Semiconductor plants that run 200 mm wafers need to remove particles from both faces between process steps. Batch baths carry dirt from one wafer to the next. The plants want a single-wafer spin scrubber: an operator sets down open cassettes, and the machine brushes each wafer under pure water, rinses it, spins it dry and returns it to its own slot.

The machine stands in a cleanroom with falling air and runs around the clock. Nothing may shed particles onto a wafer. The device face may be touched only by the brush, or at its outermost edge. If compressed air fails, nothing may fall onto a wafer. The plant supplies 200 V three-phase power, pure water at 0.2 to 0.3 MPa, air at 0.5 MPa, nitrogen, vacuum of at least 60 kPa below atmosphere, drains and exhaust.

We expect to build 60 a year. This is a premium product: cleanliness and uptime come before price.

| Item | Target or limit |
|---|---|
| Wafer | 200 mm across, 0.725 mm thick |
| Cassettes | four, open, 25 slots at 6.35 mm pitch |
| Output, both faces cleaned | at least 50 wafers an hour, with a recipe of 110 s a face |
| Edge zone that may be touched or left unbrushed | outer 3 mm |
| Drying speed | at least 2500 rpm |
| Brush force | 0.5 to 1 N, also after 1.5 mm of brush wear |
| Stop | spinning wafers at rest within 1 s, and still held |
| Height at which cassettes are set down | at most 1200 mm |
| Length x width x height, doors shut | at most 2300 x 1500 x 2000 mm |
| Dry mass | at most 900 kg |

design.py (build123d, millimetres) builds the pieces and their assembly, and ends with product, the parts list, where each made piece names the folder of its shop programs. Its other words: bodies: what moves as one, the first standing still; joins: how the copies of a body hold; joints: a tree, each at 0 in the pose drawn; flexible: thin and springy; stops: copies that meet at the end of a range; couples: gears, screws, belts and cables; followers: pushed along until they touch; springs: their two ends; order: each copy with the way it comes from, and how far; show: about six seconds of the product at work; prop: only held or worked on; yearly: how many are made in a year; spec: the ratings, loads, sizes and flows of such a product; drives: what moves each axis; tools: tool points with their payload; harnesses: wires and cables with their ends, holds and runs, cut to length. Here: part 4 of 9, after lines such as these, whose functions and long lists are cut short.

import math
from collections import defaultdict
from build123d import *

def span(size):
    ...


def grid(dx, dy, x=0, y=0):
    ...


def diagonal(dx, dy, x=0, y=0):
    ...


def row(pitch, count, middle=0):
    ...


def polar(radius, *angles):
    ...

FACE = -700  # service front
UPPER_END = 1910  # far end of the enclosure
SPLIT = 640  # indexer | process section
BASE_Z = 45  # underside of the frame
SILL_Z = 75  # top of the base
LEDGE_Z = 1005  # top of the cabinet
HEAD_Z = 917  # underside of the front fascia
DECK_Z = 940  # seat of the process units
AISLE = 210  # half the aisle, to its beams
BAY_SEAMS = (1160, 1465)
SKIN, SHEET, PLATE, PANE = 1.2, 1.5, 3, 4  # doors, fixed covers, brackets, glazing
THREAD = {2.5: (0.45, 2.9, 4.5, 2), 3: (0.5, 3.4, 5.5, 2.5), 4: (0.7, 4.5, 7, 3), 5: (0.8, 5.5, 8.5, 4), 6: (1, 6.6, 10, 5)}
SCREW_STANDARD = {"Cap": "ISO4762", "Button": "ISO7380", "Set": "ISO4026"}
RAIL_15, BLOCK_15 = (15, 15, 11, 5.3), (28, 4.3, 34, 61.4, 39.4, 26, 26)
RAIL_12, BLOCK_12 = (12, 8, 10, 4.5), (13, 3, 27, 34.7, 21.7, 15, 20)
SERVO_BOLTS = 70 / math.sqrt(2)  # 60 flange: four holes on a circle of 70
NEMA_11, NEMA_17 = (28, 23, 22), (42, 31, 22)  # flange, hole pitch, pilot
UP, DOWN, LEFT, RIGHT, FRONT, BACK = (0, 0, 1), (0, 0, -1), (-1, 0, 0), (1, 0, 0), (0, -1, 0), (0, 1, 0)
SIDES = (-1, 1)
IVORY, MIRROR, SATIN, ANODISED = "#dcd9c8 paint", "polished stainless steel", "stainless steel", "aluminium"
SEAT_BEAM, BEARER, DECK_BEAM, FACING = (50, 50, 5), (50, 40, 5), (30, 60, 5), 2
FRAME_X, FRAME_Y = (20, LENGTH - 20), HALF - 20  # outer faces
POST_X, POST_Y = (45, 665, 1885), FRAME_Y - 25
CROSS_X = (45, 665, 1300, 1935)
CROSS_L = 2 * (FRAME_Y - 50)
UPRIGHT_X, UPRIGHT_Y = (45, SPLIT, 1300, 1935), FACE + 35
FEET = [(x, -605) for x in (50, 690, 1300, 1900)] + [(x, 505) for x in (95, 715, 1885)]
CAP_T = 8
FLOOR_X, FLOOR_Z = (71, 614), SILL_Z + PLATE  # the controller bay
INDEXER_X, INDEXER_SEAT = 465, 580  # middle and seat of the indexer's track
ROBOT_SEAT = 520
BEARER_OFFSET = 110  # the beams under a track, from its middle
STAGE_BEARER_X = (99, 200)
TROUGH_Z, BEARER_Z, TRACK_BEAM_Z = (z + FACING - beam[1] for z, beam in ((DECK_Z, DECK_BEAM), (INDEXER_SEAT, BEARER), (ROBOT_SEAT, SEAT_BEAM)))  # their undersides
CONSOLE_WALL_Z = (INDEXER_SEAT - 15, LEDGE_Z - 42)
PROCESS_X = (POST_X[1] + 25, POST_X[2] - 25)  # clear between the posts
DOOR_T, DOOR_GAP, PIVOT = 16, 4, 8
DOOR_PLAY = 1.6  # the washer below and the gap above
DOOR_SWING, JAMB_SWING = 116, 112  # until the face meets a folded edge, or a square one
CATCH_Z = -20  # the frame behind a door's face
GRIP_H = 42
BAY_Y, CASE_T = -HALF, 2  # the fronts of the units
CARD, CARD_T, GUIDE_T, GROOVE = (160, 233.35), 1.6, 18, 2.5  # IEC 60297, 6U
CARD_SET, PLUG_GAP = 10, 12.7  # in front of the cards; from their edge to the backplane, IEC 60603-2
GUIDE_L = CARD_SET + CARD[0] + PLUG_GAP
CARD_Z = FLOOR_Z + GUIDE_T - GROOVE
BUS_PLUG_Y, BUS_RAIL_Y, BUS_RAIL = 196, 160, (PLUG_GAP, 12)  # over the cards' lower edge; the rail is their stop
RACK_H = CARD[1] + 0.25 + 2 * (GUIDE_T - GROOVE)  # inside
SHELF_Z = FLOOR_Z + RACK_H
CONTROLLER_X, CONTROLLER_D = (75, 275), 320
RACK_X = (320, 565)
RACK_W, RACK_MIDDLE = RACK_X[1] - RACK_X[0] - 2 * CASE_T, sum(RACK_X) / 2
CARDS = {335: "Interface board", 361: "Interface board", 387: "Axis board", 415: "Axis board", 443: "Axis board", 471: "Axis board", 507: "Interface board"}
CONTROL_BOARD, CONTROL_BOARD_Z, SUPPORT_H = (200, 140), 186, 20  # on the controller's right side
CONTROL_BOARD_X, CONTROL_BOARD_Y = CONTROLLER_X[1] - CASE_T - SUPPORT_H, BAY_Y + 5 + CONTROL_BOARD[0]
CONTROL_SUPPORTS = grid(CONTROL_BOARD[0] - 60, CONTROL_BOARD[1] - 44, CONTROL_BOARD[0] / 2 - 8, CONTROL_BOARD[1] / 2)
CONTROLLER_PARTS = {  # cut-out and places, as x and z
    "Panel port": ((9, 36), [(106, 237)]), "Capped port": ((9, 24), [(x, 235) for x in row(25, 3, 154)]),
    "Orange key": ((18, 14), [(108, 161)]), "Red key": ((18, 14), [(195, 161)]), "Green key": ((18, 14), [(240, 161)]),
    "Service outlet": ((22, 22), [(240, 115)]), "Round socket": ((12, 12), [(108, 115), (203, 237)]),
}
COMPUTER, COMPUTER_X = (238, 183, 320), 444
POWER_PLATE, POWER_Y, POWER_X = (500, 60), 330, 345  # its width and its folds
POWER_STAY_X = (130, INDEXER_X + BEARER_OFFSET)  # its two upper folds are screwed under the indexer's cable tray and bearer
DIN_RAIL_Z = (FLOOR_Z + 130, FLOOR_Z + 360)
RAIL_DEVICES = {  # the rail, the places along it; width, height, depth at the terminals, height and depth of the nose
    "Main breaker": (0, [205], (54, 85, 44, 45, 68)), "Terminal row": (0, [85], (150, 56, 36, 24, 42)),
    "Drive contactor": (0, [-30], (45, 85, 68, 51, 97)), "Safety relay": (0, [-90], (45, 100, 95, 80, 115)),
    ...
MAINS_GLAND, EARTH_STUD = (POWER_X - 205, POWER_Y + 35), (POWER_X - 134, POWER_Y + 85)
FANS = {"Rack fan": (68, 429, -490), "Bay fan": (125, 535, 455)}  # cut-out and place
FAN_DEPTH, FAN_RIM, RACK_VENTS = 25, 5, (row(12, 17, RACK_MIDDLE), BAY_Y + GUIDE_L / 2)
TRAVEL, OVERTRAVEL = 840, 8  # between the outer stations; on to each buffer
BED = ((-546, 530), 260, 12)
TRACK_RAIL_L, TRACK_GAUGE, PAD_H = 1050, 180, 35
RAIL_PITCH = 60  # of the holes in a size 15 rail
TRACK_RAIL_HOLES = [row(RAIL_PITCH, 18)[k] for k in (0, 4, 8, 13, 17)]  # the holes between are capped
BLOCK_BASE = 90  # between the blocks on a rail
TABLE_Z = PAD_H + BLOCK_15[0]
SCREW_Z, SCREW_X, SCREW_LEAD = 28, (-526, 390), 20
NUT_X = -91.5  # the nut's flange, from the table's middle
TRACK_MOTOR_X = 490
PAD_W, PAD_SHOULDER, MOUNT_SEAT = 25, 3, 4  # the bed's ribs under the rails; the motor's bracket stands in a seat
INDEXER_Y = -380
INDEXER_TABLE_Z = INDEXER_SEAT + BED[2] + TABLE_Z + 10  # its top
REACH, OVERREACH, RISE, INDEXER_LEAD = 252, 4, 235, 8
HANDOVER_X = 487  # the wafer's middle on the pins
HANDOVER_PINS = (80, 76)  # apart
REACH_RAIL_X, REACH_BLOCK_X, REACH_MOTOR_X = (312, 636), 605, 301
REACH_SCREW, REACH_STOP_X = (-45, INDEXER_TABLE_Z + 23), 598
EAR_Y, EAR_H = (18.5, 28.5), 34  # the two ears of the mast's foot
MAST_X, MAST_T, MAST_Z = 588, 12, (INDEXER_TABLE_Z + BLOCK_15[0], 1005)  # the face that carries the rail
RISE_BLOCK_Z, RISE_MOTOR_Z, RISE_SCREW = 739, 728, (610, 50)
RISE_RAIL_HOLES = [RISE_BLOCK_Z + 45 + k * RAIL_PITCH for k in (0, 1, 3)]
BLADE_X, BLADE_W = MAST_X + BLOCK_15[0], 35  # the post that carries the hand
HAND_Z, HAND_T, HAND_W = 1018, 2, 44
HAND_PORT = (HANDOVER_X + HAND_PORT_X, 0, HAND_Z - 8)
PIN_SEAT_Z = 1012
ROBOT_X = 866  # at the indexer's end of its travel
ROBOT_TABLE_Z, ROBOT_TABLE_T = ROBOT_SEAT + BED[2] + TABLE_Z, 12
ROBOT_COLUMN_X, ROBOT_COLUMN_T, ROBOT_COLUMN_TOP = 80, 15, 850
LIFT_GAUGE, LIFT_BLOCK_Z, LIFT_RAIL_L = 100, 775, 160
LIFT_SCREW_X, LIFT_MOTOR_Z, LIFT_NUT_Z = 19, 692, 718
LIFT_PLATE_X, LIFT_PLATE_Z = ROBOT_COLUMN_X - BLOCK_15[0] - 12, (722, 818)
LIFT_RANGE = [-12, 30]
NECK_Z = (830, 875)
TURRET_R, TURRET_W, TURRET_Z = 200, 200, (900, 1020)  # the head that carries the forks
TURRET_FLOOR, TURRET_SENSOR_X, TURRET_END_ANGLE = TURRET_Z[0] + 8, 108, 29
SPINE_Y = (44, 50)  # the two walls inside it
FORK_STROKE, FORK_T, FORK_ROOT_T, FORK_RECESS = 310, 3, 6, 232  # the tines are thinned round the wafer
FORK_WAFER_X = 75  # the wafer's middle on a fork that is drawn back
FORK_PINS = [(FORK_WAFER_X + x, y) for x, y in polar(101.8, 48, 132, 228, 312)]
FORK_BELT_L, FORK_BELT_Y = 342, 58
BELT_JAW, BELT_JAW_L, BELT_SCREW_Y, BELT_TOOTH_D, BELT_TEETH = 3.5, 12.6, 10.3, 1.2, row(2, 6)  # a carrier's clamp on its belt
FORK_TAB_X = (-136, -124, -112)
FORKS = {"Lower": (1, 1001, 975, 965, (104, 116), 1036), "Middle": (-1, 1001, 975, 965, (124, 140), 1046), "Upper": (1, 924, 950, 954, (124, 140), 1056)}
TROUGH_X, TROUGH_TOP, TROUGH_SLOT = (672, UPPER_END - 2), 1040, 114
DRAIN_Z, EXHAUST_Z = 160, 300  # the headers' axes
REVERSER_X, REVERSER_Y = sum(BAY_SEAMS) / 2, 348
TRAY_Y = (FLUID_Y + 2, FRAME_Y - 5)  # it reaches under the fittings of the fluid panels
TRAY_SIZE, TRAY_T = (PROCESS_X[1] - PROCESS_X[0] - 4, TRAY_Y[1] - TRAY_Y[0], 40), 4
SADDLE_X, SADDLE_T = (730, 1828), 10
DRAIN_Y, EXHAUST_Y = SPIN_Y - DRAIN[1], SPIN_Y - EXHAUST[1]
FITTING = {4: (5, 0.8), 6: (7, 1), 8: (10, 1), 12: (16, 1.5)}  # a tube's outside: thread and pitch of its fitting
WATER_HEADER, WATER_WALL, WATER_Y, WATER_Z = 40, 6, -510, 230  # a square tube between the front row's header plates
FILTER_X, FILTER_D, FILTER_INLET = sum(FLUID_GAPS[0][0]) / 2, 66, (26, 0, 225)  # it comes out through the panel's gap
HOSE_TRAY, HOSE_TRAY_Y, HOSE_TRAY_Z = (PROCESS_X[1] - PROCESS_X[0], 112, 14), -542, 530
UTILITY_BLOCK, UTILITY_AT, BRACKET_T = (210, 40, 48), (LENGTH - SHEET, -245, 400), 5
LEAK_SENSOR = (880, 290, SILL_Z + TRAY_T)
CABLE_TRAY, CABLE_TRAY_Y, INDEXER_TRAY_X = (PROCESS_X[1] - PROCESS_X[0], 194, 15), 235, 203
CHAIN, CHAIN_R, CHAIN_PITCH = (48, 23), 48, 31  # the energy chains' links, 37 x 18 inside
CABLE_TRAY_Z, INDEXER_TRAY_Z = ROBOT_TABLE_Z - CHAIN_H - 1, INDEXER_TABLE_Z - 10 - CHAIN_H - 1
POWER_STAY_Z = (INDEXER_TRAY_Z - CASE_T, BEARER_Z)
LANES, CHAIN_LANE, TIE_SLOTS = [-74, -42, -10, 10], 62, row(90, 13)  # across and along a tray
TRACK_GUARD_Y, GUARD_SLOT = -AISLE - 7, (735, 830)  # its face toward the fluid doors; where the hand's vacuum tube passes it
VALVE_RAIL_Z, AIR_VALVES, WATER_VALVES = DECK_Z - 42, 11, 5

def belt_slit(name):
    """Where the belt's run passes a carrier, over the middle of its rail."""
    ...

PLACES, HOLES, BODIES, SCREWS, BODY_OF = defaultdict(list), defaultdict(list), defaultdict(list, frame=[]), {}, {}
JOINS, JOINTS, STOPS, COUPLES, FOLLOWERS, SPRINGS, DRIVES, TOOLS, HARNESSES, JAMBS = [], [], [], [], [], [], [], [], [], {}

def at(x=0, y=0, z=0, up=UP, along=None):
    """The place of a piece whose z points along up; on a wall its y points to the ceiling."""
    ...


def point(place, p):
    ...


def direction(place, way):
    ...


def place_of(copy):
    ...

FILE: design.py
class Bench:
    """A sub-assembly. Its pieces, screws and joints are given in its own frame, in the order in which they go together."""

    def __init__(self, name, origin=Location(), steps=None):
        self.name, self.origin, self.steps = name, origin, steps or []

    def copy(self, piece, place, body):
        PLACES[piece].append(self.origin * place)
        name = f"{piece}-{len(PLACES[piece])}"
        BODIES[body].append(name)
        BODY_OF[name] = body
        return name

    def step(self, names, way, travel):
        """way is the side that they come from, or a list of moves from their place outward."""
        if isinstance(way, list):
            self.steps.append({"put": names, "path": [direction(self.origin, move) for move in way]})
        elif way:
            self.steps.append({"put": names, "from": direction(self.origin, way), "travel": travel})
        else:
            self.steps.append({"put": names, "in_place": "wound"})
        return names

    def put_all(self, piece, places, way=UP, travel=60, body="frame", **joins):
        names = self.step([self.copy(piece, place, body) for place in places], way, travel)
        for kind, others in joins.items():
            JOINS.extend([name, other, kind] for name in names for other in ([others] if isinstance(others, str) else others))
        return names

    def put(self, piece, place, way=UP, travel=60, body="frame", **joins):
        return self.put_all(piece, [place], way, travel, body, **joins)[0]

    def unit(self, parts, place, way=UP, travel=60):
        """The parts of one bought unit: (piece, body) or (piece, body, place within the unit)."""
        return self.step([self.copy(p[0], place * p[2] if p[2:] else place, p[1]) for p in parts], way, travel)

    def fit(self, other, way=UP, travel=1000):
        self.steps.append({"group": other.name, "steps": other.steps})
        self.step(["@" + other.name], way, travel)

    def hole(self, copy, kind, d, start, end, p, way):
        """A hole from start to end below the point p, against way."""
        piece, local = copy.rpartition("-")[0], place_of(copy).inverse() * self.origin
        hole = (kind, d, round(end - start, 3), point(local, Vector(p) - Vector(way) * start), direction(local, -Vector(way)))
        if hole not in HOLES[piece]:
            HOLES[piece].append(hole)

    def port(self, copy, d, passage, depth, p, way):
        """A tapped port for a hose fitting, and the passage behind it."""
        self.hole(copy, "tapped", d, 0, d + 1, p, way)
        self.hole(copy, "clear", passage, 0, depth, p, way)

    def tap(self, copy, tube, depth, p, way):
        """The thread for the fitting of a tube, through a wall of that depth."""
        d, pitch = FITTING[tube]
        self.hole(copy, f"tapped, pitch {pitch}", d, 0, depth, p, way)

    def screw(self, kind, d, length, points, way, through, into, grip, sunk=0, via=(), play=0):
        """Screws whose heads bear at the points and face way. They pass grip of the copies in through, and hold in into.
        via: the further moves of their way out of a tight place. play widens their clearance holes."""
        piece, (pitch, clear, head, _) = f"{kind} screw M{d}x{length}", THREAD[d]
        SCREWS[piece] = {"bought": f"{SCREW_STANDARD[kind]} M{d}x{length}", "finish": SATIN}
        through = [through] if isinstance(through, str) else through
        for p in points:
            for copy in through:
                self.hole(copy, "clear", clear + play, 0, grip, p, way)
            if sunk:
                self.hole((through or [into])[0], "counterbore", head + 0.5, -sunk, 0, p, way)
            self.hole(into, "tapped", d, grip, length + 2 * pitch, p, way)
        travel = length + sunk + 2
        return self.put_all(piece, [at(*p, way) for p in points], [Vector(way) * travel, *via] if via else way, travel, BODY_OF[into])

    def joint(self, name, kind, on, p, axis, limits=None, **more):
        """The body that a joint moves has the joint's name."""
        JOINTS.append({"name": name, "type": kind, "on": on, "moves": name, "at": point(self.origin, p), "axis": direction(self.origin, axis),
                       **({"range": limits} if limits else {}), **more})
        return name

    def tool(self, copy, p):
        TOOLS.append({"on": copy, "at": point(self.origin, p), "payload_kg": 0.053})  # one wafer


def drive(joint, by, rated, peak, speed, brake=False):
    DRIVES.append({"joint": joint, "by": list(by), "rated": rated, "peak": peak, "speed": speed, "brake": brake})


def screw_couple(rotor, slide, lead, screw, nut):
    COUPLES.append({"follows": rotor, "drive": slide, "ratio": -360 / lead, "between": [screw, nut], "unit": True})


line = Bench("machine")


# Lower frame, MIG welded in a jig and powder coated as one
base_z = BASE_Z + 15
base_rails = [line.put("Base rail", at(FRAME_X[0], -POST_Y, base_z, RIGHT))]
base_beams = line.put_all("Base cross beam", [at(x, -CROSS_L / 2, base_z, BACK) for x in CROSS_X], weld=base_rails)
base_rails.append(line.put("Base rail", at(FRAME_X[1], POST_Y, base_z, LEFT), weld=base_beams))
foot_blocks = [line.put("Foot block", at(x, y, BASE_Z), weld=base_rails[y > 0]) for x, y in FEET]
line.hole(foot_blocks[0], "tapped, pitch 2", 16, 0, 30, (*FEET[0], SILL_Z), UP)
front_rail = line.put("Base rail", at(FRAME_X[0], FACE + 45, base_z, RIGHT), weld=foot_blocks[:4])
bay_floor = line.put("Bay floor", at(FLOOR_X[0], FACE + 20, SILL_Z), weld=base_rails + [front_rail])
posts = {(x, s): line.put("Frame post", at(x, s * POST_Y, SILL_Z), weld=base_rails[s > 0]) for x in POST_X for s in SIDES}
post_caps = {(x, s): line.put("Post cap", at(x, s * POST_Y, LEDGE_Z - CAP_T, along=(s, 0, 0)), weld=post) for (x, s), post in posts.items()}


def cross_pair(z):
    return {(x, z): line.put("Cross beam", at(x, -CROSS_L / 2, z - 25, BACK), weld=[posts[x, s] for s in SIDES]) for x in POST_X[1:]}


cross_beams = cross_pair(ROBOT_SEAT)
TRAYS = {s: at(sum(PROCESS_X) / 2, s * CABLE_TRAY_Y, CABLE_TRAY_Z, along=(-s, 0, 0)) for s in SIDES} | {0: at(INDEXER_TRAY_X, 0, INDEXER_TRAY_Z, along=FRONT)}
cable_trays = {s: line.put("Cable tray", TRAYS[s], weld=[cross_beams[x, ROBOT_SEAT] for x in POST_X[1:]]) for s in SIDES}
hose_tray = line.put("Hose tray", at(sum(PROCESS_X) / 2, HOSE_TRAY_Y, HOSE_TRAY_Z), weld=[posts[x, -1] for x in POST_X[1:]])
track_guard = line.put("Track guard", at(0, TRACK_GUARD_Y, 0, FRONT), weld=cable_trays[-1])
cross_beams |= cross_pair(TROUGH_Z)
end_beam = line.put("End beam", at(POST_X[0], -CROSS_L / 2, LEDGE_Z - 25, BACK), weld=[posts[POST_X[0], s] for s in SIDES])
track_beams = line.put_all("Track beam", [at(PROCESS_X[0], s * BEARER_OFFSET, TRACK_BEAM_Z + 25, RIGHT) for s in SIDES],
                           weld=[cross_beams[x, ROBOT_SEAT] for x in POST_X[1:]])
mid_rails, top_rails, deck_rails, aisle_beams, bay_beams = {}, {}, {}, {}, {}
for s in SIDES:
    indexer_posts, process_posts = [posts[x, s] for x in POST_X[:2]], [posts[x, s] for x in POST_X[1:]]
    mid_rails[s] = line.put("Indexer mid rail", at(POST_X[0] + 25, s * POST_Y, INDEXER_SEAT - 15, RIGHT), weld=indexer_posts)
    top_rails[s] = line.put("Indexer top rail", at(POST_X[0] + 25, s * (FRAME_Y - 10), LEDGE_Z - 25, RIGHT), weld=indexer_posts)
    deck_rails[s] = line.put("Deck rail", at(PROCESS_X[0], s * (FRAME_Y - 15), TROUGH_Z + 30, RIGHT), weld=process_posts)
    aisle_beams[s] = line.put("Aisle beam", at(SPLIT, s * (AISLE + 15), TROUGH_Z + 30, RIGHT), weld=[cross_beams[x, TROUGH_Z] for x in POST_X[1:]])
    bay_beams[s] = line.put_all("Bay beam", [at(x, s * (AISLE + 30), TROUGH_Z + 30, (0, s, 0)) for x in BAY_SEAMS], weld=[deck_rails[s], aisle_beams[s]])
JOINS.append([aisle_beams[-1], track_guard, "weld"])

indexer_bearers = line.put_all("Indexer bearer", [at(INDEXER_X - s * BEARER_OFFSET, -CROSS_L / 2, BEARER_Z + BEARER[1] / 2, BACK) for s in SIDES], weld=mid_rails.values())
stage_bearers = line.put_all("Stage bearer", [at(x, 1 - FRAME_Y, LEDGE_Z + 25, BACK) for x in STAGE_BEARER_X], weld=top_rails.values())
chase_beam = line.put("Chase beam", at(CROSS_X[-1], -FRAME_Y, LEDGE_Z - 25, BACK), weld=[posts[POST_X[2], s] for s in SIDES])
uprights = line.put_all("Front upright", [at(x, UPRIGHT_Y, SILL_Z) for x in UPRIGHT_X], weld=front_rail)
head_rail = line.put("Door head rail", at(FRAME_X[0], FACE + 2, HEAD_Z), weld=uprights)
line.put("Console wall", at(POST_X[0], -FRAME_Y, CONSOLE_WALL_Z[0], FRONT), UP, 500, weld=[posts[x, -1] for x in POST_X[:2]] + [mid_rails[-1], top_rails[-1]])
ledge_rail = line.put("Ledge rail", at(FRAME_X[0], -FRAME_Y - 25, LEDGE_Z - 15, RIGHT), weld=[posts[x, -1] for x in POST_X])
splash_wall = line.put("Splash wall", at(SPLIT, 0, SILL_Z, LEFT), DOWN, 800, weld=cross_beams[POST_X[1], ROBOT_SEAT])
cable_trays[0] = line.put("Cable tray", TRAYS[0], DOWN, weld=mid_rails.values())
utility_bracket = line.put("Utility bracket", at(*UTILITY_AT, RIGHT) * at(z=-UTILITY_BLOCK[2]), DOWN, weld=cross_beams[POST_X[2], ROBOT_SEAT])
VALVE_RAILS = {(piece, s): (at(REVERSER_X, s * y, VALVE_RAIL_Z, (0, s * way, 0)), beams[s]) for s in SIDES
               for piece, y, way, beams in (("Air valve terminal", AISLE + 30, 1, aisle_beams), ("Water valve block", FRAME_Y - 30, -1, deck_rails))}
valve_rails = {key: line.put("Valve rail", place, DOWN, weld=beam) for key, (place, beam) in VALVE_RAILS.items()}
valves = {key: line.put(key[0], place * at(z=2), direction(place, UP), snap=valve_rails[key]) for key, (place, _) in VALVE_RAILS.items()}
line.put_all("Levelling foot", [at(x, y) for x, y in FEET], DOWN)


class Door(Bench):
    """A door that fills x, between a sill and a head at z. Its own y is the height over the floor, its own z points outward."""

    def __init__(self, name, piece, x, y, z, hand, swing=DOOR_SWING, grip=None, **more):
        super().__init__(f"{name} leaf", at(sum(x) / 2, y, 0, (0, math.copysign(1, y), 0)))
        self.body, self.z, self.edge, self.grip = name, z, -hand * (x[1] - x[0]) / 2, None
        self.hand, self.pivot, top = hand, -self.edge - hand * PIVOT, z[1] + 1 - DOOR_PLAY - (GRIP_H if grip else 0)
        self.joint(name, "hinge", "frame", (self.pivot, z[0], -PIVOT), (0, hand, 0), [0, swing], **more)
        self.panel = self.put(piece, at(0, (z[0] + 1 + top) / 2), body=name)
        if grip:
            self.grip = self.put(grip, at(0, top), BACK, body=name)
            self.screw("Button", 3, 6, [(u, top - SKIN, -13) for u in span(x[1] - x[0] - 100)], FRONT, self.panel, self.grip, SKIN)

    def glaze(self, piece, z):
        self.put(piece, at(0, z, -SKIN - PANE), DOWN, body=self.body, glue=self.panel)

    def knob(self, inset, z):
        p = (self.edge + self.hand * inset, z, 0)
        self.hole(self.panel, "clear", 7.1, 0, SKIN, p, UP)
        self.put("Door knob", at(*p), UP, 20, self.body, snap=self.panel)

    def hang(self, bench, sill, head, jamb, catch_z, screwed=False, catch="Door magnet", inset=10):
        b, foot, top = Bench(self.name, self.origin, bench.steps), (self.pivot, self.z[0], -PIVOT), (self.pivot, self.z[1], -PIVOT)
        STOPS.append({"joint": self.body, "at": 0, "between": [self.panel, door_magnet(b, self.edge + self.hand * inset, catch_z, jamb, catch)]})
        b.put("Pivot washer", at(*foot, BACK), BACK, 10)
        b.fit(self, UP, 100)
        for p, inward, frame in ((foot, 1, sill), (top, -1, head)):
            way = (0, inward, 0)
            if self.grip and inward < 0:  # a pin, pushed up from the finger groove
                b.hole(self.grip, "reamed", 4.98, DOOR_PLAY - 1, 20, p, BACK)
                b.hole(frame, "clear", 5.1, 0, 8, p, way)
                b.put("Pivot pin", at(*p, way) * at(z=-6), [(0, -26, 0), (0, 0, 30)], body=self.body, press=self.grip)
                continue
            b.hole(self.panel, "clear", 5.2, -4, 0, p, way)
            if screwed:  # a shoulder screw, from within
                b.hole(frame, "tapped", 4, 0, 7.5, p, way)
                b.put("Pivot screw", at(*p, way), [(0, 9 * inward, 0), (0, 0, -3), (-50 * self.hand, 0, 0), (0, 30 * inward, 0), (0, 0, -60)])
            else:  # a pin, pushed through the frame
                b.hole(frame, "reamed", 4.98, 0, SILL_Z - BASE_Z, p, way)
                b.put("Pivot pin", at(*p, way) * at(z=-10), (0, -inward, 0), 40, press=frame)


def door_magnet(bench, u, z, frame, piece="Door magnet"):
    bench.hole(frame, "tapped", 4, 0, 7.5, (u, z, CATCH_Z), UP)
    magnet = bench.put(piece, at(u, z, CATCH_Z), UP, 20)
    JAMBS[magnet] = frame
    return magnet


def drains():
    b, pipes = Bench("leak tray weldment"), {}
    pan = b.put("Leak tray", at(sum(PROCESS_X) / 2, sum(TRAY_Y) / 2, SILL_Z + TRAY_SIZE[2]))
    plates = {s: [b.put(piece, at(x - SADDLE_T / 2, s * DRAIN_Y, SILL_Z + TRAY_T, (s, 0, 0)), weld=pan) for piece, x in zip(("Header end plate", "Header saddle"), SADDLE_X)]
              for s in SIDES}
    supply, seat = b.put("Water header", at(SADDLE_X[0], WATER_Y, WATER_Z, RIGHT), FRONT, weld=plates[-1]), (FILTER_X, WATER_Y, WATER_Z + WATER_HEADER / 2)
    b.tap(supply, 12, WATER_WALL, seat, UP)
    b.put("Leak sensor", at(*LEAK_SENSOR), glue=pan)
    line.fit(b, BACK, 1300)
    line.put("Water filter", at(*seat, along=(1, 1, 0)), [(0, 0, 12), (0, -250, 0)])
    for s, place in zip(SIDES, ("Front", "Rear")):
        pipes[s] = [line.put(f"{place} {use} header", at(SADDLE_X[0], s * y, z, RIGHT), RIGHT, 1300, weld=plates[s])
                    for use, y, z in (("drain", DRAIN_Y, DRAIN_Z), ("exhaust", EXHAUST_Y, EXHAUST_Z))]
    JOINS.extend([pan, rail, "rests"] for rail in base_rails)
    return pipes


headers = drains()


def controller():
    b = Bench("main controller")
    case = b.put("Controller case", at(CONTROLLER_X[0], BAY_Y, FLOOR_Z))
    _, side = [b.put("Controller side", at(x, BAY_Y, FLOOR_Z, RIGHT), way, weld=case) for x, way in ((CONTROLLER_X[0], LEFT), (CONTROLLER_X[1] - CASE_T, RIGHT))]
    c = Bench("controller board unit", at(CONTROL_BOARD_X, CONTROL_BOARD_Y, CONTROL_BOARD_Z, LEFT))
    c.put_all("Board support", [at(*p, -SUPPORT_H) for p in CONTROL_SUPPORTS], DOWN, 10, snap=[c.put("Controller board", at()), side])
    for p in CONTROL_SUPPORTS:
        c.hole(side, "clear", 4, 0, CASE_T, (*p, -SUPPORT_H), UP)
    b.fit(c, [(-8, 0, 0), (0, 20, 0), (0, 0, -300)])
    for piece, (_, spots) in CONTROLLER_PARTS.items():
        b.put_all(piece, [at(x, BAY_Y, z, FRONT) for x, z in spots], FRONT, snap=case)
    line.fit(b, FRONT, 450)
    feet = [(x, -13) for x in row(84, 3)] + [(0, CONTROLLER_D + 13)]
    line.screw("Button", 5, 8, [(sum(CONTROLLER_X) / 2 + x, BAY_Y + y, FLOOR_Z + CASE_T) for x, y in feet], UP, case, bay_floor, CASE_T)
    return case


def card_rack():
    b, back = Bench("card rack unit"), BAY_Y + GUIDE_L
    sides = b.put_all("Rack side", [at(RACK_MIDDLE + s * RACK_W / 2, BAY_Y + GUIDE_L / 2, FLOOR_Z, along=(s, 0, 0)) for s in SIDES])
    levels = row(RACK_H - GUIDE_T, 2, FLOOR_Z + RACK_H / 2)
    guides = [b.put("Card guide", at(RACK_MIDDLE, BAY_Y + GUIDE_L / 2, z, up), BACK, 200) for z, up in ((FLOOR_Z, UP), (FLOOR_Z + RACK_H, DOWN))]
    for guide, z in zip(guides, levels):
        for x, way, side in zip(RACK_X, (LEFT, RIGHT), sides):
            b.screw("Button", 4, 8, [(x, BAY_Y + GUIDE_L / 2 + 70 * way[0], z)], way, side, guide, CASE_T)
    rail = b.put("Backplane rail", at(RACK_MIDDLE, back, CARD_Z + BUS_RAIL_Y, BACK), BACK)
    for x, way, side in zip(RACK_X, (LEFT, RIGHT), sides):
        b.screw("Button", 4, 8, [(x, back - BUS_RAIL[0] / 2, CARD_Z + BUS_RAIL_Y)], way, side, rail, CASE_T)
    plane = b.put("Backplane", at(RACK_MIDDLE, back + CARD_T, CARD_Z, FRONT), BACK)
    for bar, z in ((rail, CARD_Z + BUS_RAIL_Y), (guides[1], levels[1])):
        b.screw("Button", 3, 8, [(x, back + CARD_T, z) for x in row(154, 2, RACK_MIDDLE + 8)], BACK, plane, bar, CARD_T)
    for x, piece in CARDS.items():
        b.put(piece, at(x - CARD_T / 2, BAY_Y + CARD_SET, CARD_Z, RIGHT), FRONT, 200)
    bar = b.put("Card retainer", at(RACK_MIDDLE, BAY_Y, FLOOR_Z + GUIDE_T), FRONT)
    b.screw("Button", 3, 10, [(x, BAY_Y + 5, FLOOR_Z + GUIDE_T + 4) for x in row(182, 2, RACK_MIDDLE)], UP, bar, guides[0], 4)
    line.fit(b, FRONT, 350)
    for x, side in zip((RACK_X[0] - 13, RACK_X[1] + 13), sides):
        line.screw("Button", 5, 8, [(x, BAY_Y - 5, FLOOR_Z + CASE_T)], UP, side, bay_floor, CASE_T)
    return guides[1]


def computer_shelf(case, guide):
    b, top = Bench("computer shelf unit"), SHELF_Z + CASE_T
    shelf = b.put("Computer shelf", at(FLOOR_X[0], BAY_Y + CATCH_Z, SHELF_Z))
    computer = b.put("Computer", at(COMPUTER_X, BAY_Y + 15, top, FRONT))
    b.screw("Button", 4, 6, [(x, BAY_Y + 240, top + 2) for x in row(COMPUTER[0] + 16, 2, COMPUTER_X)], UP, computer, shelf, 2)
    generator = b.put("Sonic generator", at(CONTROLLER_X[0] + 35, BAY_Y + 175, top))
    feet = [(CONTROLLER_X[0] + 35, y) for y in row(256, 2, BAY_Y + 175)]
    b.screw("Button", 3, 4, [(*p, top + 2) for p in feet], UP, generator, shelf, 2)
    for p in feet:  # room for the screws' tips
        b.hole(case, "clear", 5, 0, CASE_T, (*p, SHELF_Z), UP)
    line.fit(b, [(0, 0, 1), (0, 1300, 0)])
    line.screw("Button", 5, 10, [(RACK_X[1] - 36, BAY_Y + 8, top)], UP, shelf, guide, CASE_T, via=[(0, -120, 0)])
    for y in (CONTROLLER_D - 15, 15):
        line.screw("Button", 5, 8, [(sum(CONTROLLER_X) / 2, BAY_Y + y, top)], UP, shelf, case, CASE_T, via=[(0, -y - 120, 0)])
    door = Door("rack door", "Rack door", (RACK_X[0] + CASE_T + DOOR_GAP, RACK_X[1] - CASE_T - 2), BAY_Y + CATCH_Z, (FLOOR_Z, SHELF_Z), -1, JAMB_SWING,
                after={"controller door": DOOR_SWING})
    door.hang(line, bay_floor, shelf, guide, SHELF_Z - 10, catch="Rack door catch")


POWER_PANEL = at(POWER_X, POWER_Y, 0, BACK)


def power_plate():
    b = Bench("power panel", POWER_PANEL)
    plate = b.put("Power plate", at(0, FLOOR_Z))
    rails = b.put_all("Device rail", [at(0, z) for z in DIN_RAIL_Z], weld=plate)
    for piece, (k, spots, _) in RAIL_DEVICES.items():
        b.put_all(piece, [at(u, DIN_RAIL_Z[k], 2) for u in spots], snap=rails[k])
    line.fit(b, BACK, 400)
    line.screw("Button", 5, 8, [(x, POWER_Y - 35, FLOOR_Z + PLATE) for x in row(400, 2, POWER_X)], UP, plate, bay_floor, PLATE)
    for x, z, stay in zip(POWER_STAY_X, POWER_STAY_Z, (cable_trays[0], indexer_bearers[0])):
        line.screw("Button", 5, 8, [(x, POWER_Y - 20, z - PLATE)], DOWN, plate, stay, PLATE, play=1)
    line.hole(bay_floor, "clear", 25.1, 0, PLATE, (*MAINS_GLAND, FLOOR_Z), UP)
    line.hole(bay_floor, "clear", 6.1, 0, PLATE, (*EARTH_STUD, FLOOR_Z), UP)
    for piece, (_, x, y) in FANS.items():
        line.put(piece, at(x, y, SILL_Z, DOWN), DOWN, FAN_DEPTH, snap=bay_floor)
    line.put("Earth stud", at(*EARTH_STUD, FLOOR_Z), weld=bay_floor)
    line.put("Mains gland", at(*MAINS_GLAND, SILL_Z, DOWN), DOWN, 12, snap=bay_floor)


computer_shelf(controller(), card_rack())
power_plate()


def track(bench, name, position):
    """Bed, rails and ball screw, with the blocks at a position. Gives the slide, the bed, and what fixes a table to it."""
    slide = bench.joint(f"{name} travel", "slide", "frame", (position, 0, TABLE_Z), RIGHT, [end - position for end in span(TRAVEL + 2 * OVERTRAVEL)])
    rotor = bench.joint(f"{name} travel screw", "hinge", "frame", (0, 0, SCREW_Z), RIGHT)
    bed, blocks = bench.put("Track bed", at()), {}
    for y in span(TRACK_GAUGE):
        spots = row(BLOCK_BASE, 2, position)
        rail, *pair = bench.unit([("Track rail", "frame")] + [("Rail block 15", slide, at(x)) for x in spots], at(0, y, PAD_H))
        seat = PAD_H + RAIL_15[1] - RAIL_15[3]
        bench.screw("Cap", 4, 20, [(x, y, seat) for x in TRACK_RAIL_HOLES], UP, rail, bed, seat - PAD_H, RAIL_15[3])
        blocks.update({(x, y): copy for x, copy in zip(spots, pair)})
    spindle = Bench(f"{name} ball screw", bench.origin)
    nut_x = position + NUT_X
    screw, nut = spindle.unit([("Track screw", rotor), ("Track nut", slide, at(z=nut_x - SCREW_X[0]))], at(SCREW_X[0], 0, SCREW_Z, RIGHT))
    bracket = spindle.put("Nut bracket", at(nut_x + 10, 0, SCREW_Z, RIGHT), RIGHT, 1000, slide)
    spindle.screw("Cap", 5, 20, [(nut_x, y, SCREW_Z + z) for y, z in polar(25, 30, 210)], LEFT, nut, bracket, 10)
    supports = []
    for kind, x, way in (("Free", SCREW_X[0], LEFT), ("Fixed", SCREW_X[1], RIGHT)):
        support, bearing = spindle.unit([(f"{kind} support block", "frame"), (f"{kind} support bearing", rotor)], at(x, 0, SCREW_Z, way), way, 80)
        JOINS.append([bearing, screw, "press"])
        supports.append((support, x + 10 * way[0]))
    coupling = spindle.put("Track coupling", at(SCREW_X[1] + 44, 0, SCREW_Z, RIGHT), RIGHT, body=rotor, clamp=screw)
    bench.fit(spindle, UP, 100)
    for support, x in supports:
        bench.screw("Cap", 6, 50, [(x, y, 41) for y in span(54)], UP, support, bed, 41, 7)
    mount = bench.put("Track motor bracket", at(TRACK_MOTOR_X - 10, 0, SCREW_Z, RIGHT))
    bench.screw("Cap", 5, 20, [(TRACK_MOTOR_X - 5, y, -BED[2]) for y in span(84)], DOWN, bed, mount, BED[2] - MOUNT_SEAT)
    motor = bench.unit([("Track motor case", "frame"), ("Track motor shaft", rotor)], at(TRACK_MOTOR_X, 0, SCREW_Z, LEFT), RIGHT)
    bench.screw("Cap", 5, 16, [(TRACK_MOTOR_X + 7.5, y, z) for y, z in grid(SERVO_BOLTS, SERVO_BOLTS, 0, SCREW_Z)], RIGHT, motor[0], mount, 7.5)
    JOINS.append([coupling, motor[1], "clamp"])
    screw_couple(rotor, slide, SCREW_LEAD, screw, nut)
    drive(slide, motor, 180, 530, 700)  # 0.64 N m on a lead of 20, at 90 %

    def fix(table, thick):
        for (x, y), copy in blocks.items():
            bench.screw("Cap", 4, 10, [(*p, TABLE_Z + 5.5) for p in diagonal(*BLOCK_15[5:], x, y)], UP, table, copy, 5.5, thick - 5.5)
        bench.screw("Cap", 4, 12, [(nut_x + 32, y, TABLE_Z + 5.5) for y in span(56)], UP, table, bracket, 5.5, thick - 5.5)

    return slide, bed, fix


def bolt_track(bench, bed, beams):
    for y, beam in zip(span(2 * BEARER_OFFSET + 18), beams):
        line.screw("Cap", 6, 20, [point(bench.origin, (x, y, 0)) for x in row(260, 3, 40)], UP, bed, beam, BED[2])


def energy_chain(place, tray):
    b = Bench("energy chain", place, line.steps)
    chain = b.put("Energy chain", at())
    b.screw("Button", 4, 8, [(-CHAIN_PITCH / 2, y, 4) for y in span(CHAIN[0] + 8)], UP, chain, tray, 4)
    return chain


ROBOT_CHAIN = at(ROBOT_X + TRAVEL / 2 - 40, CHAIN_LANE - CABLE_TRAY_Y, CABLE_TRAY_Z)
INDEXER_CHAIN = at(INDEXER_TRAY_X + CHAIN_LANE, INDEXER_Y + TRAVEL / 2 - 30, INDEXER_TRAY_Z, along=BACK)
robot_chain, indexer_chain = energy_chain(ROBOT_CHAIN, cable_trays[-1]), energy_chain(INDEXER_CHAIN, cable_trays[0])


def indexer_robot():
    base = Bench("indexer robot", at(INDEXER_X, 0, INDEXER_SEAT + BED[2], along=BACK))
    travel, bed, fix = track(base, "indexer", INDEXER_Y)
    b, z0, seat = Bench("indexer table", at(y=INDEXER_Y), base.steps), INDEXER_TABLE_Z, RAIL_15[1] - RAIL_15[3]
    reach = b.joint("indexer reach", "slide", travel, (REACH_BLOCK_X, 0, MAST_Z[0]), LEFT, [0, REACH + OVERREACH], after={"indexer lift": 71, "indexer travel": -TRAVEL / 2 - INDEXER_Y})
    reach_rotor = b.joint("indexer reach screw", "hinge", travel, (REACH_MOTOR_X, *REACH_SCREW), LEFT)
    rise = b.joint("indexer lift", "slide", reach, (BLADE_X, 0, RISE_BLOCK_Z), UP, [0, RISE])
    rise_rotor = b.joint("indexer lift screw", "hinge", reach, (*RISE_SCREW, RISE_MOTOR_Z), UP)
    table = b.put("Indexer table", at(INDEXER_X, 0, z0), body=travel)
    fix(table, 10)
    middle = sum(REACH_RAIL_X) / 2
    rail, runner = b.unit([("Reach rail", travel), ("Rail block 15", reach, at(REACH_BLOCK_X - middle))], at(middle, 0, z0))
    b.screw("Cap", 4, 16, [(x, 0, z0 + seat) for x in row(2 * RAIL_PITCH, 3, middle - 30)], UP, rail, table, seat, RAIL_15[3])
    foot = b.put("Mast foot", at(REACH_BLOCK_X, 0, MAST_Z[0]), body=reach)
    b.screw("Cap", 4, 12, [(*p, MAST_Z[0] + 8) for p in diagonal(*BLOCK_15[5:], REACH_BLOCK_X)], UP, foot, runner, 8)

    m = Bench("indexer mast", b.origin)
    mast, back = m.put("Indexer mast", at(MAST_X, 0, MAST_Z[0], RIGHT), body=reach), MAST_X - MAST_T
    rail, runner = m.unit([("Rise rail", reach), ("Rail block 15", rise, at(-RISE / 2))], at(MAST_X, 0, RISE_BLOCK_Z + RISE / 2, RIGHT, UP), RIGHT)
    m.screw("Cap", 4, 16, [(MAST_X + seat, 0, z) for z in RISE_RAIL_HOLES], RIGHT, rail, mast, seat, RAIL_15[3])
    shelf = m.put("Rise motor shelf", at(*RISE_SCREW, RISE_MOTOR_Z), RIGHT, body=reach)
    m.screw("Cap", 3, 16, [(back, y, RISE_MOTOR_Z + 4) for y in row(18, 2, RISE_SCREW[1])], LEFT, mast, shelf, MAST_T)
    motor = m.unit([("Rise motor", reach), ("Rise screw", rise_rotor)], at(*RISE_SCREW, RISE_MOTOR_Z, along=FRONT), DOWN, 300)
    m.screw("Cap", 3, 8, [(*p, RISE_MOTOR_Z + 4.5) for p in diagonal(NEMA_17[1], NEMA_17[1], *RISE_SCREW)], UP, shelf, motor[0], 4.5, 3.5)
    nut = m.put("Rise nut", at(*RISE_SCREW, RISE_MOTOR_Z + 10), UP, 300, rise)
    lug = m.put("Rise nut lug", at(*RISE_SCREW, RISE_MOTOR_Z + 15), UP, 300, rise)
    m.screw("Cap", 3, 16, [(RISE_SCREW[0] + x, RISE_SCREW[1] + y, RISE_MOTOR_Z + 26.5) for x, y in polar(12.5, 45, 225)], UP, lug, nut, 11.5, 20.5)
    post = m.put("Hand post", at(BLADE_X, 0, RISE_BLOCK_Z, RIGHT), RIGHT, body=rise)
    m.screw("Cap", 4, 12, [(BLADE_X + 8, *p) for p in diagonal(*BLOCK_15[5:], 0, RISE_BLOCK_Z)], RIGHT, post, runner, 8, 4)
    m.screw("Cap", 4, 30, [(BLADE_X + 6, BLADE_W / 2 - 22, RISE_MOTOR_Z + z) for z in (33, 42)], FRONT, post, lug, 22, BLADE_W - 22)
    screw_couple(rise_rotor, rise, INDEXER_LEAD, motor[1], nut)
    drive(rise, motor, 140, 240, 120, brake=True)  # 900 rpm: 16 V of back EMF on 24 V, and it pulls out at 200 N; 300 N when slow
    mount = m.put("Hand mount", at(HANDOVER_X, 0, HAND_Z), body=rise)
    m.screw("Cap", 4, 12, [(BLADE_X + 6, y, HAND_Z - 4.5) for y in span(22)], UP, mount, post, 3.5, 4.5)
    m.hole(mount, "tapped through", 3, 0, 8, HAND_PORT, DOWN)  # vacuum
    h = Bench("suction hand", m.origin * at(HANDOVER_X, 0, HAND_Z))
    hand = h.put("Indexer hand", at(), body=rise)
    h.put("Hand channel cover", at(), DOWN, body=rise, glue=hand)
    m.fit(h, UP, 60)
    stack = [hand] + [m.put(piece, at(HANDOVER_X, 0, HAND_Z + z), body=rise) for piece, z in (("Wafer guide", HAND_T), ("Guide clamp", HAND_T + 8))]
    m.screw("Button", 4, 20, [(HANDOVER_X + 115, y, HAND_Z + HAND_T + 12) for y in span(21)], UP, stack, mount, HAND_T + 12)
    m.tool(stack[0], (HANDOVER_X, 0, HAND_Z + HAND_T))
    nut = m.put("Reach nut", at(back - 5, *REACH_SCREW, RIGHT), LEFT, body=reach)
    m.screw("Cap", 3, 12, [(back - 5, y, REACH_SCREW[1]) for y in row(25, 2, REACH_SCREW[0])], LEFT, nut, mast, 5)
    b.fit(m, [(-60, 0, 0), (0, 0, 100)])
    b.screw("Cap", 4, 20, [(back, *p) for p in grid(sum(EAR_Y), EAR_H - 14, 0, MAST_Z[0] + EAR_H / 2 + 1)], LEFT, mast, foot, MAST_T)
    support = b.put("Reach screw support", at(REACH_STOP_X, *REACH_SCREW, RIGHT), body=travel)
    b.screw("Cap", 4, 20, [(REACH_STOP_X + 7, y, z0 - 10) for y in row(16, 2, REACH_SCREW[0])], DOWN, table, support, 10)
    bracket = b.put("Reach motor bracket", at(REACH_MOTOR_X, *REACH_SCREW, RIGHT), body=travel)
    b.screw("Cap", 4, 16, [(REACH_MOTOR_X + 5, y, z0 - 10) for y in row(16, 2, REACH_SCREW[0])], DOWN, table, bracket, 10)
    motor = b.unit([("Reach motor", travel), ("Reach screw", reach_rotor)], at(REACH_MOTOR_X, *REACH_SCREW, RIGHT, FRONT), LEFT, 320)
    b.screw("Cap", 3, 8, [(REACH_MOTOR_X + 4.5, *p) for p in diagonal(NEMA_17[1], NEMA_17[1], *REACH_SCREW)], RIGHT, bracket, motor[0], 4.5, 5.5)
    screw_couple(reach_rotor, reach, INDEXER_LEAD, motor[1], nut)
    drive(reach, motor, 140, 240, 150)  # 1125 rpm: 21 V, 165 N
    for s in SIDES:
        y = s * HANDOVER_PINS[1] / 2
        stand = b.put("Pin stand", at(HANDOVER_X, y, z0, along=(s, 0, 0)), body=travel)
        b.screw("Cap", 4, 10, [(x, y + s * 66, z0 + PLATE) for x in row(60, 2, HANDOVER_X)], UP, stand, table, PLATE)
        for x in row(HANDOVER_PINS[0], 2, HANDOVER_X):
            b.hole(stand, "reamed", 4, 0, PLATE, (x, y, PIN_SEAT_Z), UP)
            b.put("Handover pin", at(x, y, PIN_SEAT_Z), body=travel, press=stand)
    line.fit(base, [(0, 0, 100), (0, -12, 0), (0, 0, 900)])
    bolt_track(base, bed, indexer_bearers)


indexer_robot()


def fork_drive(bench, name, wall, turn):
    """Rail, motor, belt and carrier of one fork, on its wall. Gives the carrier."""
    side, rail_z, belt_z, _, _, _ = FORKS[name]
    out, inward, home = (0, side, 0), (0, -side, 0), -FORK_STROKE / 2
    motor_x = math.copysign(FORK_BELT_L / 2, belt_z - rail_z)
    inner, outer = side * SPINE_Y[0], side * SPINE_Y[1]
    slide = bench.joint(f"{name.lower()} fork", "slide", turn, (home, outer, rail_z), RIGHT, [0, FORK_STROKE], after={"robot lift": 1052 - FORKS[name][5]})
    rotor = bench.joint(f"{slide} motor", "hinge", turn, (motor_x, outer, belt_z), out)
    idle = bench.joint(f"{slide} idler", "hinge", turn, (-motor_x, outer, belt_z), out)
    motor = bench.unit([("Fork motor case", turn), ("Fork motor shaft", rotor)], at(motor_x, inner, belt_z, out, (0, 0, side * motor_x)), inward)
    bench.screw("Cap", 3, 6, [(x, inner + side * 2.5, z) for x, z in diagonal(NEMA_17[1], NEMA_17[1], motor_x, belt_z)], out, [], motor[0], 2.5, via=[Vector(out) * 4])
    rail, runner = bench.unit([("Fork rail", turn), ("Fork rail block", slide, at(home))], at(0, outer, rail_z, out, RIGHT), out)
    seat = RAIL_12[1] - RAIL_12[3]
    bench.screw("Cap", 3, 8, [(x, outer + side * seat, rail_z) for x in row(125, 3, 12.5)], out, rail, wall, seat, RAIL_12[3])
    _, idler = bench.unit([("Idler stud", turn), ("Idler pulley", idle)], at(-motor_x, outer, belt_z, out), out)
    bench.hole(wall, "tapped", 4, 0, 6, (-motor_x, outer, belt_z), out)
    belt = bench.put("Fork belt", at(0, side * FORK_BELT_Y, belt_z, out), None, body=turn)
    face = outer + side * BLOCK_12[0]
    carrier = bench.put(f"{name} fork carrier", at(home, face, rail_z), out, body=slide)
    bench.screw("Cap", 3, 10, [(x, face + side * 6, z) for x, z in diagonal(*BLOCK_12[5:], home, rail_z)], out, carrier, runner, 6)
    toward = math.copysign(1, belt_z - rail_z)
    flank = rail_z + belt_slit(name)[toward > 0]
    for x in BELT_TEETH:  # the belt's teeth lie in grooves of the inner jaw
        bench.hole(carrier, "clear", BELT_TOOTH_D, 0, BELT_JAW_L - 1.7, (home + x, face - side * BELT_JAW_L, flank + 0.2 * toward), inward)
    bench.screw("Cap", 2.5, 8, [(home, face - side * BELT_SCREW_Y, flank + toward * BELT_JAW)], (0, 0, toward), carrier, carrier, BELT_JAW + 0.7,
                via=[(40, 0, 0), (0, 0, -5 * toward), Vector(out) * 30])
    COUPLES.append({"follows": rotor, "drive": slide, "between": [motor[1], carrier], "belt": belt})
    COUPLES.append({"follows": idle, "drive": rotor, "between": [idler, motor[1]], "belt": belt})
    drive(slide, motor, 20, 26, 500)  # half of 0.26 N m on a pulley of 6.4 radius
    return carrier

def main_robot():
    base = Bench("main robot", at(ROBOT_X + TRAVEL / 2 - OVERTRAVEL, 0, ROBOT_SEAT + BED[2]))
    travel, bed, fix = track(base, "robot", OVERTRAVEL - TRAVEL / 2)
    b = Bench("robot lift unit", at(ROBOT_X))
    lift = b.joint("robot lift", "slide", travel, (LIFT_PLATE_X, 0, LIFT_BLOCK_Z), UP, LIFT_RANGE)
    rotor = b.joint("robot lift screw", "hinge", travel, (LIFT_SCREW_X, 0, LIFT_MOTOR_Z), UP)
    turn = b.joint("robot turn", "hinge", lift, (0, 0, TURRET_Z[0]), UP, [-95, 95])
    back = ROBOT_COLUMN_X + ROBOT_COLUMN_T
    column = b.put("Robot column", at(ROBOT_COLUMN_X, 0, ROBOT_TABLE_Z + ROBOT_TABLE_T, RIGHT), body=travel)
    runners, seat = {}, RAIL_15[1] - RAIL_15[3]
    for y in span(LIFT_GAUGE):
        middle = ROBOT_COLUMN_TOP - LIFT_RAIL_L / 2
        rail, runners[y] = b.unit([("Lift rail", travel), ("Rail block 15", lift, at(LIFT_BLOCK_Z - middle))], at(ROBOT_COLUMN_X, y, middle, LEFT, UP), LEFT)
        b.screw("Cap", 4, 20, [(ROBOT_COLUMN_X - seat, y, z) for z in row(2 * RAIL_PITCH, 2, middle)], LEFT, rail, column, seat, RAIL_15[3])
    shelf = b.put("Lift motor shelf", at(LIFT_SCREW_X, 0, LIFT_MOTOR_Z), LEFT, body=travel)
    b.screw("Cap", 5, 25, [(back, y, LIFT_MOTOR_Z + 5) for y in span(50)], RIGHT, column, shelf, ROBOT_COLUMN_T)
    motor = b.unit([("Robot lift motor", travel), ("Robot lift screw", rotor)], at(LIFT_SCREW_X, 0, LIFT_MOTOR_Z, along=LEFT), DOWN, 120)
    b.screw("Cap", 5, 16, [(*p, LIFT_MOTOR_Z - 7.5) for p in grid(SERVO_BOLTS, SERVO_BOLTS, LIFT_SCREW_X)], DOWN, motor[0], shelf, 7.5)
    nut = b.put("Robot lift nut", at(LIFT_SCREW_X, 0, LIFT_NUT_Z), UP, 100, lift)
    lug = b.put("Lift nut lug", at(LIFT_SCREW_X, 0, LIFT_NUT_Z + 8), UP, 100, lift)
    b.screw("Cap", 4, 30, [(LIFT_SCREW_X, y, LIFT_NUT_Z + 30) for y in span(32)], UP, lug, nut, 22)
    plate = b.put("Lift plate", at(LIFT_PLATE_X, 0, LIFT_PLATE_Z[0], RIGHT), UP, 150, lift)
    for y, runner in runners.items():
        b.screw("Cap", 4, 16, [(LIFT_PLATE_X, *p) for p in diagonal(*BLOCK_15[5:], y, LIFT_BLOCK_Z)], LEFT, plate, runner, 12)
    b.screw("Cap", 5, 16, [(LIFT_PLATE_X + 6.5, y, LIFT_NUT_Z + 19) for y in span(28)], RIGHT, plate, lug, 6.5, 5.5)
    for y in span(28):  # the key reaches those screws through the column
        b.hole(column, "access", 10, 0, ROBOT_COLUMN_T, (back, y, LIFT_NUT_Z + 19), RIGHT)
    top = b.put("Neck plate", at(z=LIFT_PLATE_Z[1]), body=lift)
    b.screw("Cap", 5, 25, [(LIFT_PLATE_X + 6, y, NECK_Z[0]) for y in span(80)], UP, top, plate, 12)
    neck = b.put("Robot neck", at(z=NECK_Z[0]), body=lift)
    actuator = b.unit([("Turn actuator case", lift), ("Turn actuator flange", turn)], at(z=NECK_Z[1]), UP, 100)
    b.screw("Cap", 4, 60, [(*p, NECK_Z[1] + 7) for p in polar(37, 45, 135, 225, 315)], UP, [actuator[0], neck], top, 52)
    table = b.put("Robot table", at(z=ROBOT_TABLE_Z), DOWN, body=travel)
    b.screw("Cap", 6, 20, [(back - ROBOT_COLUMN_T / 2, y, ROBOT_TABLE_Z + 6.5) for y in row(60, 3)], DOWN, table, column, 5.5, 6.5)
    screw_couple(rotor, lift, 3, motor[1], nut)
    drive(lift, motor, 500, 800, 80, brake=True)  # 0.32 N m on a lead of 3 gives 600 N, at 1600 of its 3000 rpm
    drive(turn, actuator, 16, 34, 180)
    base.fit(b, UP, 100)
    fix(table, ROBOT_TABLE_T)
    line.fit(base)
    bolt_track(base, bed, track_beams)
    return actuator[1]


def turret(flange):
    t, turn = Bench("turret", at(ROBOT_X, along=LEFT), line.steps), BODY_OF[flange]  # its x is the way the forks reach
    spines = Bench("fork drives", t.origin)
    floor, walls, carriers = spines.put("Turret floor", at(z=TURRET_Z[0]), body=turn), {}, {}
    spines.put("Cable bush", at(z=TURRET_FLOOR), body=turn, press=floor)
    for side, piece in ((1, "Double spine wall"), (-1, "Single spine wall")):
        w = Bench(piece.lower(), t.origin)
        walls[side] = w.put(piece, at(0, side * SPINE_Y[0], TURRET_FLOOR, (0, side, 0)), body=turn)
        carriers.update({name: fork_drive(w, name, walls[side], turn) for name in FORKS if FORKS[name][0] == side})
        spines.fit(w, UP, 150)
        spines.screw("Cap", 3, 12, [(x, side * (SPINE_Y[0] + 3), TURRET_Z[0] + 3.5) for x in span(180)], DOWN, floor, walls[side], 4.5, 3.5)
    t.fit(spines, UP, 100)
    t.screw("Cap", 4, 16, [(*p, TURRET_FLOOR) for p in polar(20, 45, 135, 225, 315)], UP, floor, flange, 8)
    for s in SIDES:
        skirt = t.put("Turret side", at(0, s * (TURRET_W / 2 - SHEET), TURRET_Z[0], (0, s, 0)), (0, s, 0), body=turn)
        t.screw("Button", 3, 8, [(x, s * TURRET_W / 2, TURRET_Z[0] + 4) for x in span(280)], (0, s, 0), skirt, floor, SHEET)
        end = t.put("Turret end", at(z=TURRET_Z[0], along=(s, 0, 0)), (s, 0, 0), body=turn)
        for x, y in polar(s, -22, 22):
            t.screw("Button", 3, 8, [(TURRET_R * x, TURRET_R * y, TURRET_Z[0] + 4)], (x, y, 0), end, floor, SHEET)
    lid = Bench("turret lid", t.origin)
    cover = lid.put("Turret cover", at(z=TURRET_Z[1]), body=turn)
    lid.put("Wafer sensor", at(TURRET_SENSOR_X, 0, TURRET_Z[1]), body=turn)
    lid.put("Sensor nut", at(TURRET_SENSOR_X, 0, TURRET_Z[1] - SHEET, DOWN), DOWN, body=turn)
    t.fit(lid, UP, 100)
    for s in SIDES:
        t.screw("Button", 3, 8, [(-90 + 45 * s, s * (SPINE_Y[0] + 3), TURRET_Z[1])], UP, cover, walls[s], SHEET)
    for name, (side, _, _, _, post, z) in FORKS.items():
        slide = BODY_OF[carriers[name]]
        blade = t.put(f"{name} fork", at(z=z), body=slide)
        t.screw("Button", 4, 12, [(x, side * sum(post) / 2, z + FORK_ROOT_T) for x in FORK_TAB_X], UP, blade, carriers[name], FORK_ROOT_T)
        t.put_all("Fork pin", [at(*p, z + FORK_T) for p in FORK_PINS], body=slide, press=blade)
        for p in FORK_PINS:
            t.hole(blade, "reamed", 4, 0, FORK_T, (*p, z + FORK_T), UP)
        t.tool(blade, (FORK_WAFER_X, side * 70, z + FORK_T))


turn_flange = main_robot()
for s in SIDES:
    trough = line.put("Trough half", at(sum(TROUGH_X) / 2, s * AISLE, TROUGH_Z, along=(s, 0, 0)), UP, 200)
    line.screw("Button", 4, 8, [(x, s * (AISLE - SHEET), DECK_Z - 20) for x in row(400, 2, sum(TROUGH_X) / 2)], (0, -s, 0), trough, aisle_beams[s], SHEET)
    clamp = line.put("Trough clamp", at(UPPER_END - 10, s * 144, TROUGH_Z + SHEET))
    line.screw("Cap", 4, 20, [(UPPER_END - 10, s * 144, TROUGH_Z + 15)], UP, [clamp, trough], cross_beams[POST_X[2], TROUGH_Z], 15, 6.5)
trough = line.put("Trough end", at(UPPER_END, 0, TROUGH_Z, LEFT), UP, 200)
line.screw("Button", 4, 8, [(UPPER_END - SHEET, y, LEDGE_Z - 25) for y in span(360)], LEFT, trough, chase_beam, SHEET)
turret(turn_flange)
